Hand-over note: folding deck chair

I visited a garden-goods seller that supplies shops and firms giving chairs away with their own colours. They want an armless folding deck chair with a head cushion for gardens and beaches, 20,000 a year.

What the chair has to do:

- Carry a sitter of 110 kg (take 1100 N), including someone perched on the front edge while getting up.
- Give a sitting width of at least 380 mm.
- Offer a low setting with the back frame at 35 degrees or less to the floor, an upright one at 42 degrees or more, and at least one between.
- Let one person change the setting on the empty chair, without tools and with no more than 50 N of hand force.
- Keep its setting when the sitter shifts or the empty chair is picked up.
- Take up no more than 1200 x 650 mm of floor in any setting.
- Fold to 1450 x 650 x 80 mm or less for car boots and shop racks. The cushion is not counted in the thickness.
- Weigh no more than 4.5 kg with the cushion, as people carry it to the beach in one hand.
- Live outdoors all summer in sun, showers and sand, and indoors in winter.
- Pass EN 581 for outdoor seating.

A joinery works will make it. Two limits there: a piece that goes on the router should be finished in one clamping, and the works will take on one new tool at most.

# The design

**Where the weight goes**

The sitter puts 1100 N on the chair, 550 N a side. Three cases matter: lying in the cloth, perching on the front edge, and leaning back in the upright setting. A fourth has no sitter. When the empty chair is picked up, nothing presses the setting home, so something else must hold it.

**Three frames in 80 mm**

A slatted seat of 420 x 1000 x 10 mm weighs about 2.9 kg in beech. With 3.7 kg of frame that breaks the 4.5 kg limit. A canvas sling weighs about 0.2 kg, so I use cloth.

A back frame and a seat frame cross in an X, and a third frame props them. Three frames of equal width, two with rails 40 mm high and one with 31 mm arms, would stack to 111 mm. I nest them instead: clear widths are 440, 483.2 and 526.4 mm, with 20 mm rails and a 1.6 mm washer between layers. The chair is then 570 mm wide over the rivet heads. Folded, all three frames lie in one plane, and the prop's rod passes 5 mm beyond the head of the back rails.

**Holding the back at an angle**

A clamped main pivot would need no prop. But a clamp on a 40 mm rail works at a radius of 20 mm at most, while the prop's line passes 334 to 413 mm from the main pivot. The clamp would need over sixteen times the force, so the prop wins.

The prop hangs from the back rails 413 mm above the main pivot, and its rod is 450 mm further on. The rod drops into notches in the seat rails 393, 506 or 619 mm behind the main pivot. With all four feet on the floor, the back stands at 47, 39 or 32 degrees.

The upright setting brings the front feet closest to the knee bar. With seat rails reaching 315 mm ahead of the main pivot, the middle of the bar would be 2 mm in front of the feet, and perching could tip the chair. The rails therefore end at 260 mm, which costs 55 mm of seat. The bar's front edge is then 30 mm behind the feet and the rail ends 15 mm. With 1100 N on that edge, 396 mm up, it takes a forward push of 1100 x 30 / 396 = 83 N to tip the chair.

**Rails in bending**

Perching is worst in the low setting. The seat rail sees 550 N x 0.218 m = 120 N·m at the main pivot. Its section there, less hole, recess and rounded edges, has a modulus of about 5.1 cm³, which gives about 23 MPa. The front feet then carry 89% of the load, so the back rail sees 490 N x 0.328 m = 161 N·m, or 31 MPa.

Leaning back in the upright setting, with half the weight on the rear feet, bends the seat rail at its front notch: 275 N x 0.289 m = 79 N·m. The notch is 9 mm deep and leaves 31 mm of wood, so this is about 25 MPa, and more at the notch's root.

Clear dry beech breaks at over three times these figures. A 31 mm rail would save over a fifth of the rails' wood but raise 31 MPa to about 52, with little reserve for dropping into the chair, so the seat and back rails are 40 mm high. The prop arms are pushed endwise and stay at 31 mm. The beech must be knot-free, with grain sloping less than 1 in 15.

Each prop arm carries up to about 540 N (275 N x 650 / 334 mm). The 19.9 mm rod spans 41 mm from mid-rail to mid-socket, which gives 29 MPa.

The knee bar lies flat across 440 mm. Perching puts about 31 MPa in it if the 1100 N spreads evenly, and 63 MPa if it all sits at the middle.

**Keeping the rod in its notch**

The thrust of the prop always points down and rearward, so each notch has a round seat and a ramp rising forward. More load seats the rod harder. Plain notches would let it climb out when the chair is lifted.

A plastic rack on each seat rail therefore puts a springy hook over each notch. The rack could carry the load as well, but its plate is 3.5 mm thick against 20 mm of beech. I cut the plate back round the seat, so the rod bears on wood and the hook only keeps it there. The mouth between the hook and the plate's own ramp is 18.4 mm, 1.5 mm less than the rod. I estimate 16 to 34 N to free the rod, depending on friction, against about 9.5 N from the hanging seat frame.

**Cloth on the bars**

The sling is 420 mm wide, 10 mm clear of each seat rail, so it passes beside the hooks. The bars it hangs from are 917 to 982 mm apart in use and 1044 mm apart when folded. The cloth must reach the longer distance, and the difference becomes the sag.

Staples alone would take the whole pull, for which I allow 1500 N. Each end is instead folded under, stapled on top of its bar and covered by a full turn of cloth. With friction of 0.25 the row sees 1500 / e^(0.25 x 2π) = 310 N, or 22 N for each of 14 staples.

The wrap also twists the bar. I make the tenons square-edged and as wide as the bar, 30 mm, and glue them with waterproof D4. Their shoulders resist side sway.

**One clamping, one tool**

Rails and arms are planed beech strip, sawn and then routed. Holes, recesses, mortises and notches are all cut from the inner face, so one clamping does these. The back rail is symmetrical about its centreline and serves both sides; the notches make the seat rails handed. Mortises keep 4 mm of wood behind them, so no joint shows outside. A round cutter would leave round corners that need a chisel, so a 5 mm cutter relieves them and the square tenons fit as cut. The bars' shoulders cover the reliefs, which leave 20 of the 30 mm of each broad face to glue.

Bars are planed strip with disc-cut tenons, and the rod is sawn dowel. The one new tool is the injection mould for the rack, in UV-stabilised polypropylene. The rack is symmetrical about the middle of its plate, so one shape fits both rails.

The sling is a rectangle of polyester canvas woven to width, so its long edges cannot fray. The pillow is two canvas panels with a 10 mm seam allowance, sewn inside out, turned and filled. Two straps run from its seam round the head bar and are stitched to the sling.

**Bought parts**

I buy four 6 x 44 mm semi-tubular rivets, eight M6 washers, eight 3 x 20 mm stainless screws, 28 staples and the pillow's fibre pad. All four pivots have the same 40.2 mm grip, so one rivet serves. Its tail lies in a 3 mm recess, which lets the seat frame fold past the prop pivots.

**Order of assembly**

1. Screw the racks to the seat rails.
2. Glue up the seat frame, the back frame and the prop.
3. Nest the seat frame in the back frame with washers between, and rivet.
4. Rivet the prop outside the back frame.
5. Sew and fill the pillow, and stitch its straps to the sling.
6. Staple the sling's knee end, then give it its turn round the bar. Swing the back over the seat for slack, pass the head end loosely round its bar, staple it inside the loop and draw the turn tight.

**Check against the brief**

- Sitter of 110 kg: strength isn't shown. At rest the worst rail sees 31 MPa, but the knee bar up to 63 MPa; it must be thicker unless the true spread of the load brings that down. The head bar is still to be worked out. The notch's root, where the stress is higher, is to be tested, and so is dropping into the chair. Perching in the upright setting is to be tested for tipping.
- Sitting width: met, 420 mm.
- Settings: met, 32, 39 and 47 degrees.
- Hand force: to be tested; estimated at 34 N at most to free the rod, with the lift of the back still to be added.
- Keeping the setting: missed. The rod can lodge behind a hook's turned-up tip, so the user must see that it is home before sitting. The hook must be reshaped so that the rod cannot rest on it, and its freeing force worked out again.
- Floor space: met, 1077 x 570 mm in the low setting, the longest.
- Folded size: met, 1295 x 570 x 68 mm. The folded prop has no stop; only rivet friction or a hand keeps it in place, so a strap or catch must be added for carrying.
- Mass: not shown; about 4.2 kg by calculation (5.35 litres of beech at 0.7 kg/l, plus 0.45 kg). It is to be weighed, as beech a tenth heavier would break the limit; the strip must be bought at 0.75 kg/l or less.
- Weather: to be tested, the plated rivets above all; if they rust, they must become stainless. The beech is bare in the model and needs an outdoor finish, as damp weakens and rots it.
- EN 581: to be tested. There is no diagonal brace against side sway, so the load on the tenons must be worked out, as must the finger gaps between the folding rails.
- One clamping: not shown. The router relieves the mortise corners and no chisel work follows, but the ends are rounded on the outer edge too. The works must already own a cutter that rounds both edges at once.
- One new tool: met, the rack mould, if that cutter is to hand.
- 20,000 a year: not shown; router and gluing times are to be worked out.
- Firms' own colours: open until the buyer says whether the canvas is dyed or printed.

**Still open**

The model that follows doesn't have the new hook yet.

- Rail height and knee bar: no release until they are tested for strength and tipping.
- Hook: no release until it is reshaped, drawn and tested.

design.py (build123d, millimetres) builds the pieces and their assembly, and ends with product, the parts list, where each made piece names the folder of its shop programs. Its other words: bodies: what moves as one, the first standing still; joins: how the copies of a body hold; joints: a tree, each at 0 in the pose drawn; stops: copies that meet at the end of a range; followers: pushed along until they touch; order: each copy with the way it comes from, and how far; show: about six seconds of the product at work; set: formed after fitting; prop: only held or worked on; slings: cloth or cord fast to two bodies; seat: steadied by a rider; in_place: wound, tied or threaded where it sits; limbs: a latch, tab or flap that bends as part of its piece; carries: the load of its use; yearly: how many are made in a year; spec: the ratings, loads, sizes and flows of such a product.

FILE: design.py
"""Folding beech deck chair: three riveted frames, a canvas sling and a head pillow."""
from math import acos, atan2, degrees, hypot, radians, sqrt, tan

from build123d import *


# Rails and prop arms, of knot-free beech whose grain slopes under 1 in 15; lengths run from the pivot
RAIL_H, ARM_H, RAIL_T, EDGE_R = 40, 31, 20, 3
CROWN_R, CORNER_R = 50, 4
BACK_HEAD, BACK_FOOT, PROP_PIVOT = -848, 402, -413
SEAT_FOOT, SEAT_KNEE = -720, 260  # the knee end stays behind the front feet in every setting
ARM_TOP, ARM_END, PROP_REACH = -20, 480, 450
PIVOT_HOLE, RECESS_D, RECESS_DEPTH = 6.2, 15, 3  # the recess sinks a rivet's tail, so the frames fold past it

# Crossbars and prop rod
BAR_W, BAR_T, BAR_INSET = 30, 20, 32
TENON_T, TENON_L = 14, 15  # square and as wide as the bar, because the wrapped sling twists it
MORTISE_DEPTH, GLUE_GAP, ROD_HOLE = 16, 0.1, 20
CUTTER_D = 5  # relieves the corners of the mortises, under the shoulders of the bars
ROD_D, MORTISE_L = ROD_HOLE - GLUE_GAP, BAR_W + GLUE_GAP
BACK_BARS = (BACK_HEAD + BAR_INSET, BACK_FOOT - BAR_INSET)
SEAT_BARS = (SEAT_KNEE - BAR_INSET, SEAT_FOOT + BAR_INSET)

# Notches: a round seat centred just above the rail's top edge, and a ramp toward the knee
NOTCH_MIDDLE, NOTCH_PITCH, NOTCH_R, NOTCH_RISE, NOTCH_RAMP = -506, 113, 10.5, 1.5, 29
NOTCHES = (-NOTCH_PITCH, 0, NOTCH_PITCH)

# Hook rack, from the middle notch; it is symmetric, so one moulding serves both rails
RACK_REAR, RACK_FRONT, RACK_DEPTH, RACK_STEP, RACK_R = -155, 185, 28, 5, 8
PLATE_T, RACK_W, DRAFT = 3.5, 12, 1
RELIEF_R, RELIEF_RAMP = 12, 26  # the seated rod bears on wood; the plate's ramp is the lower jaw of the mouth
LEDGE_T, LEDGE_START = 3, 44
HOOK = [((-15.5, LEDGE_T), 0), ((-15.5, 32), 16), ((17.5, 18.5), 4), ((21, 25.5), 0)]  # corners and radii
HOOK_T, HOOK_ROOT = 4, (-11, 22)  # springs about its root; the mouth is 1.5 under the rod, which frees at about 25 N
HOOK_RIB = [(-38, LEDGE_T), (-31, 8), (-4, 25.4)]
SCREW_D, SCREW_L, SCREW_HEAD, SCREW_HEAD_H, SCREW_POINT, SCREW_LEAD = 3, 20, 6, 2.3, 3.6, 1.35
SCREW_HOLE, SCREW_SLOT = 3.2, 5.4  # one hole locates the rack; slots under the other heads let it grow
PILOT_D, PILOT_DEPTH = 2.1, 17
SCREW_COUNT, SCREW_INSET, SCREW_PITCH = 4, 20, 100
SCREWS = [(RACK_REAR + SCREW_INSET + i * SCREW_PITCH, -RAIL_H / 2) for i in range(SCREW_COUNT)]

# Pivots: 6 mm semi-tubular rivets, and M6 washers to BS 4320 form C
WASHER_BORE, WASHER_D, WASHER_T = 6.4, 14, 1.6
RIVET_D, RIVET_HEAD, RIVET_DOME, RIVET_BORE, RIVET_ROLL = 6, 11, 1.8, 4.2, 9
RIVET_L, RIVET_BORE_DEPTH = 44, 4.8
LAYER = RAIL_T + WASHER_T  # a washer lies between the frames
RIVET_GRIP = 2 * LAYER - RECESS_DEPTH

# Clear widths of the three frames
SEAT_W = 440  # the hooks pass beside the sling as the chair folds
BACK_W = SEAT_W + 2 * LAYER
PROP_W = BACK_W + 2 * LAYER
ROD_L = PROP_W + 2 * TENON_L

# Sling and pillow, from the head bar along the back rail
CLOTH, SLING_W = 0.6, 420  # canvas of 320 g/m2, woven to width, so that its long edges are selvedges
SLACK, SLACK_R = 5, 8  # the last turn rides loosely over the folded end; this length lets the chair fold flat
TUCK_L, TUCK_H, TUCK_R, PLY_GAP = 24, 3.5, 1, 0.1  # each end is folded under and stapled on top of its bar
SLING_SAG = [((455, -101), 850), ((815, 62), 580)]  # corners and radii
PILLOW_L, PILLOW_W, PILLOW_T = 170, 330, 58
PILLOW_SEAM, PILLOW_RIM = 10, 0.5  # the seam allowance is turned in
PILLOW_DROP, PILLOW_ANGLE = 108, 24
PILLOW_ROWS = [(0, 1), (0.4, 0.98), (0.7, 0.88), (0.9, 0.52), (1, 0.04)]  # shares of width and thickness
PILLOW_SHOULDER = 0.8  # share of the length
PILLOW_BED = [(-58, 55), (50, 250)]  # where the sling bends round the pillow, and the radii
STRAP_W, STRAP_PITCH = 20, 180
STRAP_LAP = 30  # reaches this far into the pillow and is bar-tacked in its seam
STAPLE_CROWN, STAPLE_LEG, STAPLE_T, STAPLE_W = 12.8, 14, 0.65, 0.95  # type 80
STAPLE_COUNT, STAPLE_PITCH = 14, 30


def angle_between(a, b, opposite):
    """The angle between sides a and b of a triangle."""
    return degrees(acos((a * a + b * b - opposite * opposite) / (2 * a * b)))


def linkage(x, y, reach=PROP_REACH):
    """Angles of seat frame and prop to the back frame, with the rod at x, y from the middle notch."""
    along, above = -NOTCH_MIDDLE - x, RAIL_H / 2 + y
    span = hypot(along, above)
    return (angle_between(-PROP_PIVOT, span, reach) + degrees(atan2(above, along)),
            angle_between(-PROP_PIVOT, reach, span))


SEATED = PROP_REACH + ROD_D / 2 - NOTCH_R
OPENING, PROP_ANGLE = linkage(0, NOTCH_RISE, SEATED)
TOE_Y = CORNER_R - RAIL_H / 2
TOE_X = CROWN_R - sqrt((CROWN_R - CORNER_R) ** 2 - TOE_Y ** 2)
REAR_TOE = Vector(SEAT_FOOT + TOE_X, TOE_Y)
STANCE = Vector(BACK_FOOT - TOE_X, TOE_Y).rotate(Axis.Z, -OPENING) - REAR_TOE
SEAT_ANGLE = -degrees(atan2(STANCE.Y, STANCE.X))
PIVOT_HEIGHT = CORNER_R - REAR_TOE.rotate(Axis.Z, SEAT_ANGLE).Y

# Places: x along the rail, y across it, z toward the sitter's right
SEAT = Pos(Z=PIVOT_HEIGHT) * Rot(X=90) * Rot(Z=SEAT_ANGLE)
BACK = SEAT * Rot(Z=-OPENING)
PROP = BACK * Pos(X=PROP_PIVOT) * Rot(Z=-PROP_ANGLE)
RACK = SEAT * Pos(NOTCH_MIDDLE, RAIL_H / 2)
RACKS = [RACK * Pos(Z=side * (SEAT_W - PLATE_T) / 2) for side in (1, -1)]
HEAD_BAR, KNEE_BAR = BACK * Pos(X=BACK_BARS[0]), SEAT * Pos(X=SEAT_BARS[0])


def wrap(layer, corners):
    """Corners and radii of the first or second layer of cloth round a bar."""
    off = (layer - 0.5) * CLOTH
    return [(Vector(i * (BAR_W / 2 + off) + dx, j * (BAR_T / 2 + off) + dy), (SLACK_R if dx or dy else EDGE_R) + off)
            for i, j, dx, dy in corners]


def at_knee(corners):
    """The same corners round the knee bar, which the cloth meets from the other side."""
    return [((HEAD_BAR.inverse() * KNEE_BAR * Pos(-p.X, p.Y)).position, r) for p, r in corners[::-1]]


# The runs of cloth: which corner of the bar, and how far the cloth stands off it
ROUND_HEAD = [(1, -1, 0, 0), (-1, -1, -SLACK, 0), (-1, 1, -SLACK, SLACK), (1, 1, -EDGE_R, SLACK)]
ROUND_KNEE = [(1, -1, 0, 0), (-1, -1, 0, 0), (-1, 1, 0, SLACK)]
# The folded end on top of a bar: cut edge, fold, and the upper ply to the bar's inner corner
PLY_1, PLY_2 = (BAR_T + CLOTH) / 2, (BAR_T + 3 * CLOTH) / 2 + PLY_GAP
TUCK = [(Vector(TUCK_L / 2, PLY_1), 0), (Vector(-TUCK_L / 2, PLY_1), TUCK_R),
        (Vector(-TUCK_L / 2, PLY_1 + TUCK_H), TUCK_R), (Vector(-TUCK_L / 4, PLY_2), EDGE_R),
        (Vector((BAR_W + CLOTH) / 2, PLY_2), EDGE_R)]
HANGER = Pos(wrap(2, ROUND_HEAD)[-1][0]) * Rot(Z=-PILLOW_ANGLE)
PILLOW = HANGER * Pos(X=PILLOW_DROP)
STRAP = [*wrap(2, [(1, 0, 0, 0), *ROUND_HEAD]), ((PILLOW * Pos(X=STRAP_LAP - PILLOW_L / 2)).position, 0)]
SLING = [*TUCK, *wrap(1, ROUND_HEAD),
         *[((PILLOW * Pos(x, -PILLOW_T / 2 - 1.5 * CLOTH)).position, r) for x, r in PILLOW_BED],
         *SLING_SAG, *at_knee([*TUCK, *wrap(1, ROUND_KNEE)])]


def runs_of(corners):
    """The lines and arcs, in order, of a path round the given corners."""
    points, radii = zip(*corners)
    with BuildLine() as path:
        FilletPolyline(*points, radius=radii[1:-1])
    return path.wire().order_edges()


def band(corners, thickness, round_ends=False):
    """The section of a band whose middle line runs round the given corners."""
    runs, half = runs_of(corners), thickness / 2
    with BuildSketch() as outline:
        with BuildLine():
            for run in runs:
                for turn in (-90, 90):
                    a, b, c = (run @ u + (run % u).rotate(Axis.Z, turn) * half for u in (0, 0.5, 1))
                    Line(a, c) if run.geom_type == GeomType.LINE else ThreePointArc(a, b, c)
            for end, out in ((runs[0] @ 0, (runs[0] % 0) * -half), (runs[-1] @ 1, (runs[-1] % 1) * half)):
                a, b, c = (end + out.rotate(Axis.Z, turn) for turn in (-90, 0, 90))
                ThreePointArc(a, b, c) if round_ends else Line(a, c)
        make_face()
    return outline.sketch


def ramp_foot(radius, ramp):
    """Where the ramp of a notch leaves its round seat."""
    return Vector(radius, 0).rotate(Axis.Z, -degrees(acos(radius / ramp)))


def notch(radius, ramp):
    """The outline of a notch, running out above the rail."""
    foot = ramp_foot(radius, ramp)
    top = Vector(2 * ramp, 0) - foot
    with BuildSketch() as outline:
        with BuildLine():
            ThreePointArc((-radius, 0), (0, -radius), foot)
            Polyline(foot, top, (-radius, top.Y), (-radius, 0))
        make_face()
    return outline.sketch


def rail(start, end, pivots=(), recessed=(), mortises=(), height=RAIL_H):
    """A rail along x with crowned ends; its inner face is z = 0, and a rivet's tail lies in each recess."""
    with BuildPart() as part:
        with BuildSketch() as outline:
            with Locations(((start + end) / 2, 0)):
                SlotOverall(end - start, 2 * CROWN_R)
                Rectangle(2 * (end - start), height, mode=Mode.INTERSECT)
            fillet(outline.vertices(), CORNER_R)
        extrude(amount=-RAIL_T)
        fillet(part.edges().filter_by(Plane.XY), EDGE_R)
        for x in pivots:
            with Locations((x, 0)):
                Hole(PIVOT_HOLE / 2)
        for x in recessed:
            with Locations((x, 0)):
                Hole(RECESS_D / 2, RECESS_DEPTH)
        for x in mortises:
            with BuildSketch(), Locations((x, 0)):
                Rectangle(MORTISE_L, TENON_T)
                with GridLocations(MORTISE_L - CUTTER_D, TENON_T, 2, 2):
                    Circle(CUTTER_D / 2)
            extrude(amount=-MORTISE_DEPTH, mode=Mode.SUBTRACT)
    return part.part


def bar(length):
    """A crossbar along z, of this length between the shoulders of its tenons."""
    with BuildPart() as part:
        with BuildSketch():
            RectangleRounded(BAR_W, BAR_T, EDGE_R)
        extrude(amount=length / 2, both=True)
        with BuildSketch():  # tenons
            Rectangle(BAR_W, TENON_T - GLUE_GAP)
        extrude(amount=length / 2 + TENON_L, both=True)
    return part.part


def cloth(corners, width):
    """A length of polyester canvas as it hangs."""
    with BuildPart() as part:
        extrude(band(corners, CLOTH), amount=width / 2, both=True)
    return part.part


def cushion(skin=0):
    """Half of the pad, grown by skin; it stands on the turned-in seam allowance, which lies on z = 0."""
    x, floor, seam = PILLOW_L / 2 + skin, CLOTH - skin, CLOTH + PILLOW_RIM
    with BuildPart() as part:
        for u, h in [(-u, h) for u, h in PILLOW_ROWS[:0:-1]] + PILLOW_ROWS:
            rim, crest = seam + skin * (1 - h), seam + h * (PILLOW_T / 2 - seam) + skin
            rise = rim + (crest - rim) * 4 / 3
            with BuildSketch(Plane.XZ.offset(u * (PILLOW_W / 2 + skin))):
                with BuildLine():
                    Bezier((x, rim), (PILLOW_SHOULDER * x, rise), (-PILLOW_SHOULDER * x, rise), (-x, rim))
                    Polyline((-x, rim), (-x, floor), (x, floor), (x, rim))
                make_face()
        loft()
        with BuildSketch():
            Rectangle(PILLOW_L - 2 * PILLOW_SEAM, PILLOW_W - 2 * PILLOW_SEAM)
        extrude(amount=CLOTH)
    return part.part


def make_back_rail():
    return rail(BACK_HEAD, BACK_FOOT, pivots=(PROP_PIVOT, 0), recessed=(PROP_PIVOT,), mortises=BACK_BARS)


def make_left_seat_rail():
    seat = notch(NOTCH_R, NOTCH_RAMP)
    with BuildPart() as part:
        add(rail(SEAT_FOOT, SEAT_KNEE, pivots=(0,), recessed=(0,), mortises=SEAT_BARS))
        with BuildSketch(), Locations([(NOTCH_MIDDLE + x, RAIL_H / 2 + NOTCH_RISE) for x in NOTCHES]):
            add(seat)
        extrude(amount=RAIL_T, dir=(0, 0, -1), mode=Mode.SUBTRACT)
        with Locations((NOTCH_MIDDLE, RAIL_H / 2)), Locations(SCREWS):
            Hole(PILOT_D / 2, PILOT_DEPTH)
    return part.part


def make_right_seat_rail():
    return mirror(make_left_seat_rail(), Plane.XZ)


def make_prop_arm():
    with BuildPart() as part:
        add(rail(ARM_TOP, ARM_END, pivots=(0,), height=ARM_H))
        with Locations((PROP_REACH, 0)):
            Hole(ROD_HOLE / 2, TENON_L)
    return part.part


def make_back_bar():
    return bar(BACK_W)


def make_seat_bar():
    return bar(SEAT_W)


def make_prop_rod():
    with BuildPart() as part:
        Cylinder(ROD_D / 2, ROD_L)
    return part.part


def make_hook_rack():
    side, overhang = Plane.XY.offset(PLATE_T / 2), (RACK_W - PLATE_T) / 2
    finger, finger_edge = (band(HOOK, HOOK_T - 2 * z * tan(radians(DRAFT)), round_ends=True) for z in (0, overhang))
    relief = notch(RELIEF_R, RELIEF_RAMP)
    starts = [RACK_REAR] + [x + LEDGE_START for x in NOTCHES]
    ends = [x - RELIEF_R for x in NOTCHES] + [RACK_FRONT]
    with BuildSketch() as rib:  # stiffens the back of a finger
        with BuildLine():
            heel = TangentArc(HOOK_RIB[:2], tangent=(1, 0))
            TangentArc(HOOK_RIB[1:], tangent=heel % 1)
            TangentArc(HOOK[0][0], HOOK_RIB[2], tangent=(-1, 4))
            Line(HOOK[0][0], HOOK_RIB[0])
        make_face()
    with BuildPart() as part:
        with BuildSketch() as plate:
            step = RACK_REAR + RACK_STEP
            Polygon((RACK_REAR, LEDGE_T), (RACK_REAR, -RACK_STEP / 2), (step, -RACK_R), (step, -RACK_DEPTH),
                    (RACK_FRONT, -RACK_DEPTH), (RACK_FRONT, LEDGE_T), align=None)
            fillet(plate.vertices().group_by(Axis.Y)[0], RACK_R)
            with Locations([(x, NOTCH_RISE) for x in NOTCHES]):
                add(relief, mode=Mode.SUBTRACT)
            with Locations([(x, 0) for x in NOTCHES]):
                add(rib.sketch)
                add(finger)
            with Locations(SCREWS[1]):
                Circle(SCREW_HOLE / 2, mode=Mode.SUBTRACT)
            with Locations(SCREWS[0], *SCREWS[2:]):
                SlotOverall(SCREW_SLOT, SCREW_HOLE, mode=Mode.SUBTRACT)
        extrude(amount=PLATE_T / 2)
        with BuildSketch(side):  # ledges that lie on the rail
            for start, end in zip(starts, ends):
                with Locations((start, 0)):
                    Rectangle(end - start, LEDGE_T, align=Align.MIN)
        extrude(amount=overhang, taper=DRAFT)
        for x in NOTCHES:  # fingers
            loft([Pos(x, 0, PLATE_T / 2) * finger, Pos(x, 0, RACK_W / 2) * finger_edge], ruled=True)
        mirror(about=Plane.XY)
    return part.part


def make_sling():
    return cloth(SLING, SLING_W)


def make_pillow_strap():
    return cloth(STRAP, STRAP_W)


def make_pillow_panel():
    """A flat rectangle of canvas as it lies once sewn inside out, turned and filled."""
    with BuildPart() as part:
        add(cushion(CLOTH))
        add(cushion(), mode=Mode.SUBTRACT)
    return part.part


def make_pillow_filling():
    with BuildPart() as part:
        add(cushion())
        with Locations((-PILLOW_L / 2, 0)), GridLocations(0, STRAP_PITCH, 1, 2):  # the wadding parts round the straps
            Box(2 * STRAP_LAP, STRAP_W, CLOTH, mode=Mode.SUBTRACT)
        mirror(about=Plane.XY)
    return part.part


def make_rivet():
    """As set: the head bears on z = 0, and the hollow tail is rolled over its washer."""
    shank, bore, tail = RIVET_D / 2, RIVET_BORE / 2, -RIVET_GRIP
    with BuildPart() as part:
        with BuildSketch(Plane.XZ):
            with BuildLine():
                TangentArc((0, RIVET_DOME), (RIVET_HEAD / 2, 0), tangent=(1, 0))
                Polyline((RIVET_HEAD / 2, 0), (shank, 0), (shank, tail), (RIVET_ROLL / 2, tail))
                TangentArc((RIVET_ROLL / 2, tail), (bore, tail), tangent=(0, -1))
                Polyline((bore, tail), (0, RIVET_BORE_DEPTH - RIVET_L), (0, RIVET_DOME))
            make_face()
        revolve()
    return part.part


def make_washer():
    with BuildPart() as part:
        with BuildSketch():
            Circle(WASHER_D / 2)
            Circle(WASHER_BORE / 2, mode=Mode.SUBTRACT)
        extrude(amount=WASHER_T)
    return part.part


def make_rack_screw():
    shank, head = SCREW_D / 2, SCREW_HEAD / 2
    with BuildPart() as part:
        with BuildSketch(Plane.XZ) as profile:
            Polygon((0, SCREW_HEAD_H), (0, -SCREW_L), (shank, SCREW_POINT - SCREW_L), (shank, 0), (head, 0),
                    (head, SCREW_HEAD_H), align=None)
            fillet(profile.vertices().sort_by_distance((head, SCREW_HEAD_H))[0], SCREW_HEAD_H / 2)
        revolve()
        with BuildSketch(Plane.XY.offset(SCREW_HEAD_H)):  # cross recess
            for turn in (0, 90):
                Rectangle(SCREW_D, SCREW_D / 4, rotation=turn)
        extrude(amount=-SCREW_D / 2, mode=Mode.SUBTRACT)
    return part.part


def make_staple():
    top = (Align.CENTER, Align.MAX)
    with BuildPart() as part:
        with BuildSketch(Plane.XZ):
            with Locations((0, STAPLE_T)):
                Rectangle(STAPLE_CROWN, STAPLE_LEG, align=top)
            Rectangle(STAPLE_CROWN - 2 * STAPLE_T, STAPLE_LEG, align=top, mode=Mode.SUBTRACT)
        extrude(amount=STAPLE_W / 2, both=True)
    return part.part


def pair(place, width):
    """The right and the left place, this far apart, each with z pointing inward."""
    return [place * Rot(X=turn) * Pos(Z=-width / 2) for turn in (180, 0)]


def stapled(place):
    """A row of places on the doubled end of the sling, aslant to the grain; a full turn of cloth covers it."""
    face = place * Rot(X=-90) * Pos(Z=PLY_2 + CLOTH / 2)
    return [face * spot * Rot(Z=45) for spot in GridLocations(0, STAPLE_PITCH, 1, STAPLE_COUNT)]


if __name__ == "__main__":
    back_rail, arm, back_bar, seat_bar = make_back_rail(), make_prop_arm(), make_back_bar(), make_seat_bar()
    rack, panel, strap = make_hook_rack(), make_pillow_panel(), make_pillow_strap()
    rivet, washer, screw, staple = make_rivet(), make_washer(), make_rack_screw(), make_staple()
    right, left = pair(SEAT, SEAT_W)
    pivots = [right, left, *pair(PROP, BACK_W)]
    assembly = Compound(children=[
        right * make_right_seat_rail(),  # Right seat rail-1
        left * make_left_seat_rail(),  # Left seat rail-1
        *[SEAT * Pos(X=x) * seat_bar for x in SEAT_BARS],  # Seat bar
        *[p * rack for p in RACKS],  # Hook rack
        *[p * screw for at in SCREWS for p in pair(RACK * Pos(at), SEAT_W - 2 * PLATE_T)],  # Rack screw
        *[p * back_rail for p in pair(BACK, BACK_W)],  # Back rail
        *[BACK * Pos(X=x) * back_bar for x in BACK_BARS],  # Back bar
        *[p * arm for p in pair(PROP, PROP_W)],  # Prop arm
        PROP * Pos(X=PROP_REACH) * make_prop_rod(),  # Prop rod-1
        *[p * Pos(Z=-LAYER - RAIL_T) * Rot(X=180) * rivet for p in pivots],  # Rivet
        *[p * Pos(Z=z) * washer for z in (-LAYER, -RECESS_DEPTH) for p in pivots],  # Washer
        HEAD_BAR * make_sling(),  # Sling-1
        *[HEAD_BAR * PILLOW * Rot(X=turn) * panel for turn in (-90, 90)],  # Pillow panel
        HEAD_BAR * PILLOW * Rot(X=90) * make_pillow_filling(),  # Pillow filling-1
        *[HEAD_BAR * Pos(Z=side * STRAP_PITCH / 2) * strap for side in (1, -1)],  # Pillow strap
        *[p * staple for b in (KNEE_BAR, HEAD_BAR) for p in stapled(b)],  # Staple
    ])


def copies(name, *numbers):
    return [f"{name}-{n}" for n in numbers]


def above(place):
    return list(Plane(place).y_dir)


def put(names, way, travel=60):
    return {"put": names, "from": way, "travel": travel}


def hinge(name, on, moves, place, axis, **more):
    return {"name": name, "type": "hinge", "on": on, "moves": moves, "at": list(place.position), "axis": axis, **more}


def rod_at(x, y, reach=PROP_REACH):
    """The joint values that bring the rod to x, y from the middle notch; the tightening sling lifts the pillow."""
    opening, prop_angle = linkage(x, y, reach)
    return {"recline": opening - OPENING, "prop": prop_angle - PROP_ANGLE,
            "pillow": max(0, PILLOW_FOLDED * (1 - opening / OPENING))}


RIGHT, LEFT = [0, -1, 0], [0, 1, 0]
PROP_FOLDED, PILLOW_FOLDED = 180 - PROP_ANGLE, 40
BACK_RAISED = 22  # lifts the rod clear of all hooks
BACK_OVER, PROP_FORWARD, PROP_OVER = 115.3, -31, 263.6  # where floor bar and rod meet the seat rails
WAY_OUT = [(22.2, 10.8), (38, 18.5), (38, 42)]  # the rod: through the hook's mouth, up the ramp, above the hook
ROD_PATH = [(PROP * Pos(X=PROP_REACH)).position, *[(RACK * Pos(at)).position for at in WAY_OUT]]
FINGERS = [(f"{side} {place} hook", n, x) for n, side in enumerate(("right", "left"))
           for place, x in zip(("rear", "middle", "front"), NOTCHES)]
STAPLES = copies("Staple", *range(1, 2 * STAPLE_COUNT + 1))
KNEE_STAPLES, HEAD_STAPLES = STAPLES[:STAPLE_COUNT], STAPLES[STAPLE_COUNT:]
SEAT_RAILS, STRAPS = ["Right seat rail-1", "Left seat rail-1"], copies("Pillow strap", 1, 2)
PANELS = copies("Pillow panel", 1, 2)
PLATED = {"material": "zinc steel", "finish": "zinc steel"}

product = {
    "name": "Folding deck chair",
    "yearly": 20000,

    "pieces": {
        **{name: {"folder": name.lower().replace(" ", "_"), "material": "beech", "finish": "beech"} for name in
           ("Back rail", "Left seat rail", "Right seat rail", "Prop arm", "Back bar", "Seat bar", "Prop rod")},
        **{name: {"folder": name.lower().replace(" ", "_"), "material": "fabric", "finish": "#f4655e fabric"}
           for name in ("Sling", "Pillow panel", "Pillow strap")},
        # UV-stabilised copolymer, which takes up no water
        "Hook rack": {"folder": "hook_rack", "material": "PP", "finish": "#dfbf83 plastic"},
        "Pillow filling": {"bought": "polyester fibre cushion pad 330 x 170", "material": "polyester wadding",
                           "finish": "white fabric", "grams": 60},
        "Rivet": {"bought": "semi-tubular rivet 6 x 44, oval head, steel", "set": True, **PLATED},
        "Washer": {"bought": "washer BS 4320 form C M6, 6.4 x 14 x 1.6", **PLATED},
        # Black-oxided stainless screws, for the weather
        "Rack screw": {"bought": "pan-head wood screw 3 x 20, cross recess", "material": "stainless steel 304",
                       "finish": "blackened steel", "threads": [
                           {"male": True, "d": SCREW_D, "pitch": -SCREW_LEAD, "from": [0, 0, 0], "to": [0, 0, -SCREW_L]}]},
        "Staple": {"bought": "staple 80/14, crown 12.8 x leg 14, upholstery", "grams": 0.19, **PLATED},
    },
    "bodies": {
        "seat": SEAT_RAILS,
        "back": [*copies("Back rail", 1, 2), *copies("Back bar", 1, 2), *copies("Rivet", 3, 4),
                 *copies("Washer", 3, 4, 7, 8), "Sling-1", *STRAPS, *HEAD_STAPLES],
        "prop": [*copies("Prop arm", 1, 2), "Prop rod-1"],
        "pillow": [*PANELS, "Pillow filling-1"],
    },
    "joins": [  # the glue is waterproof, D4 to EN 204
        *[[b, r, "glue"] for b in copies("Seat bar", 1, 2) for r in SEAT_RAILS],
        *[[b, r, "glue"] for b in copies("Back bar", 1, 2) for r in copies("Back rail", 1, 2)],
        *[["Prop rod-1", a, "glue"] for a in copies("Prop arm", 1, 2)],
        [*PANELS, "sew"], *[[s, p, "sew"] for s in STRAPS for p in PANELS],
        *[[s, "Sling-1", "sew"] for s in STRAPS],  # by a box stitch 30 long
    ],
    "joints": [
        # Notch and hook hold both hinges at three settings only; in between a hand does
        # The chair is lifted to fold it; from notch to notch its feet slide and both frames tilt
        hinge("recline", "seat", "back", SEAT, LEFT, range=[-OPENING, BACK_OVER], lifted=True,
              after={"prop": PROP_FOLDED, "pillow": PILLOW_FOLDED}, holds_by=["Prop rod-1", SEAT_RAILS[0]]),
        hinge("prop", "back", "prop", PROP, LEFT, range=[PROP_FORWARD, PROP_OVER],
              after={"recline": BACK_RAISED}, holds_by=["Prop rod-1", "Hook rack-1"]),
        # The pillow lies on the sling; both straps flex, and it can be thrown on over the head bar
        hinge("pillow", "back", "pillow", HEAD_BAR * HANGER, RIGHT, range=[0, 190], flexes=STRAPS[0]),
    ],
    "stops": [{"joint": "recline", "at": BACK_OVER, "between": ["Back bar-2", SEAT_RAILS[0]]},
              *[{"joint": "prop", "at": a, "between": ["Prop rod-1", SEAT_RAILS[0]]} for a in (PROP_FORWARD, PROP_OVER)]],
    "slings": [["Sling-1", "back", "seat"], *[[s, "back", "pillow"] for s in STRAPS]],
    "limbs": [{"name": name, "of": f"Hook rack-{n + 1}", "axis": RIGHT, "range": [0, 3.8],
               "box": [[x + HOOK_RIB[-1][0], NOTCH_R, -RACK_W], [x + RELIEF_RAMP, RAIL_H, RACK_W]],
               "at": list((RACKS[n] * Pos(X=x) * Pos(HOOK_ROOT)).position)} for name, n, x in FINGERS],
    "followers": [{"joint": name, "between": [name, "Prop rod-1"], "toward": -1} for name, _, _ in FINGERS],
    "order": [
        {"put": ["Left seat rail-1"]},
        put(["Hook rack-2"], RIGHT),
        put(copies("Rack screw", 2, 4, 6, 8), RIGHT),
        put(copies("Seat bar", 1, 2), RIGHT),
        {"group": "right side", "steps": [
            {"put": ["Right seat rail-1"]}, put(["Hook rack-1"], LEFT), put(copies("Rack screw", 1, 3, 5, 7), LEFT)]},
        put(["@right side"], RIGHT),
        {"group": "back frame", "steps": [
            {"put": ["Back rail-2"]}, put(copies("Back bar", 1, 2), RIGHT), put(["Back rail-1"], RIGHT)]},
        put(["@back frame"], list(Plane(SEAT).x_dir), 1200),
        put(copies("Washer", 1, 2), above(SEAT)),
        put(["Washer-5"], LEFT), put(["Rivet-1"], RIGHT),
        put(["Washer-6"], RIGHT), put(["Rivet-2"], LEFT),
        {"group": "prop frame", "steps": [
            {"put": ["Prop arm-2"]}, put(["Prop rod-1"], RIGHT), put(["Prop arm-1"], RIGHT)]},
        {"put": ["@prop frame"], "path": [*[list(b - a) for a, b in zip(ROD_PATH, ROD_PATH[1:])], [-600, 0, 0]]},
        put(copies("Washer", 3, 4), above(BACK)),
        put(["Washer-7"], LEFT), put(["Rivet-3"], RIGHT),
        put(["Washer-8"], RIGHT), put(["Rivet-4"], LEFT),
        {"group": "cover", "steps": [  # sewn before it meets the frame
            {"put": ["Pillow panel-2"]},
            put(STRAPS, above(HEAD_BAR * PILLOW)),
            *[put([c], above(HEAD_BAR * PILLOW)) for c in ("Pillow filling-1", "Pillow panel-1")],
            {"put": ["Sling-1"], "in_place": "wound"}]},
        put(["@cover"], [0, 0, 1], 500),
        put(KNEE_STAPLES, above(SEAT)),
        put(HEAD_STAPLES, above(BACK)),
    ],
    "show": [
        *[{"move": rod_at(x, y), "seconds": 0.35} for x, y in WAY_OUT],
        *[{"move": rod_at(x - NOTCH_PITCH, y), "seconds": 0.4} for x, y in WAY_OUT[::-1]],
        {"move": rod_at(-NOTCH_PITCH, NOTCH_RISE, SEATED), "seconds": 0.7},
        *[{"move": rod_at(x - NOTCH_PITCH, y), "seconds": 0.3} for x, y in WAY_OUT],
        {"move": {"prop": PROP_FOLDED}, "seconds": 1.1},
        {"move": {"recline": -OPENING, "pillow": PILLOW_FOLDED}, "seconds": 1.3},
    ],
    "carries": [{"on": ["Sling-1"], "newtons": 1100}],
    "spec": {"size": [970, 560, 850], "grams": 4200},
}
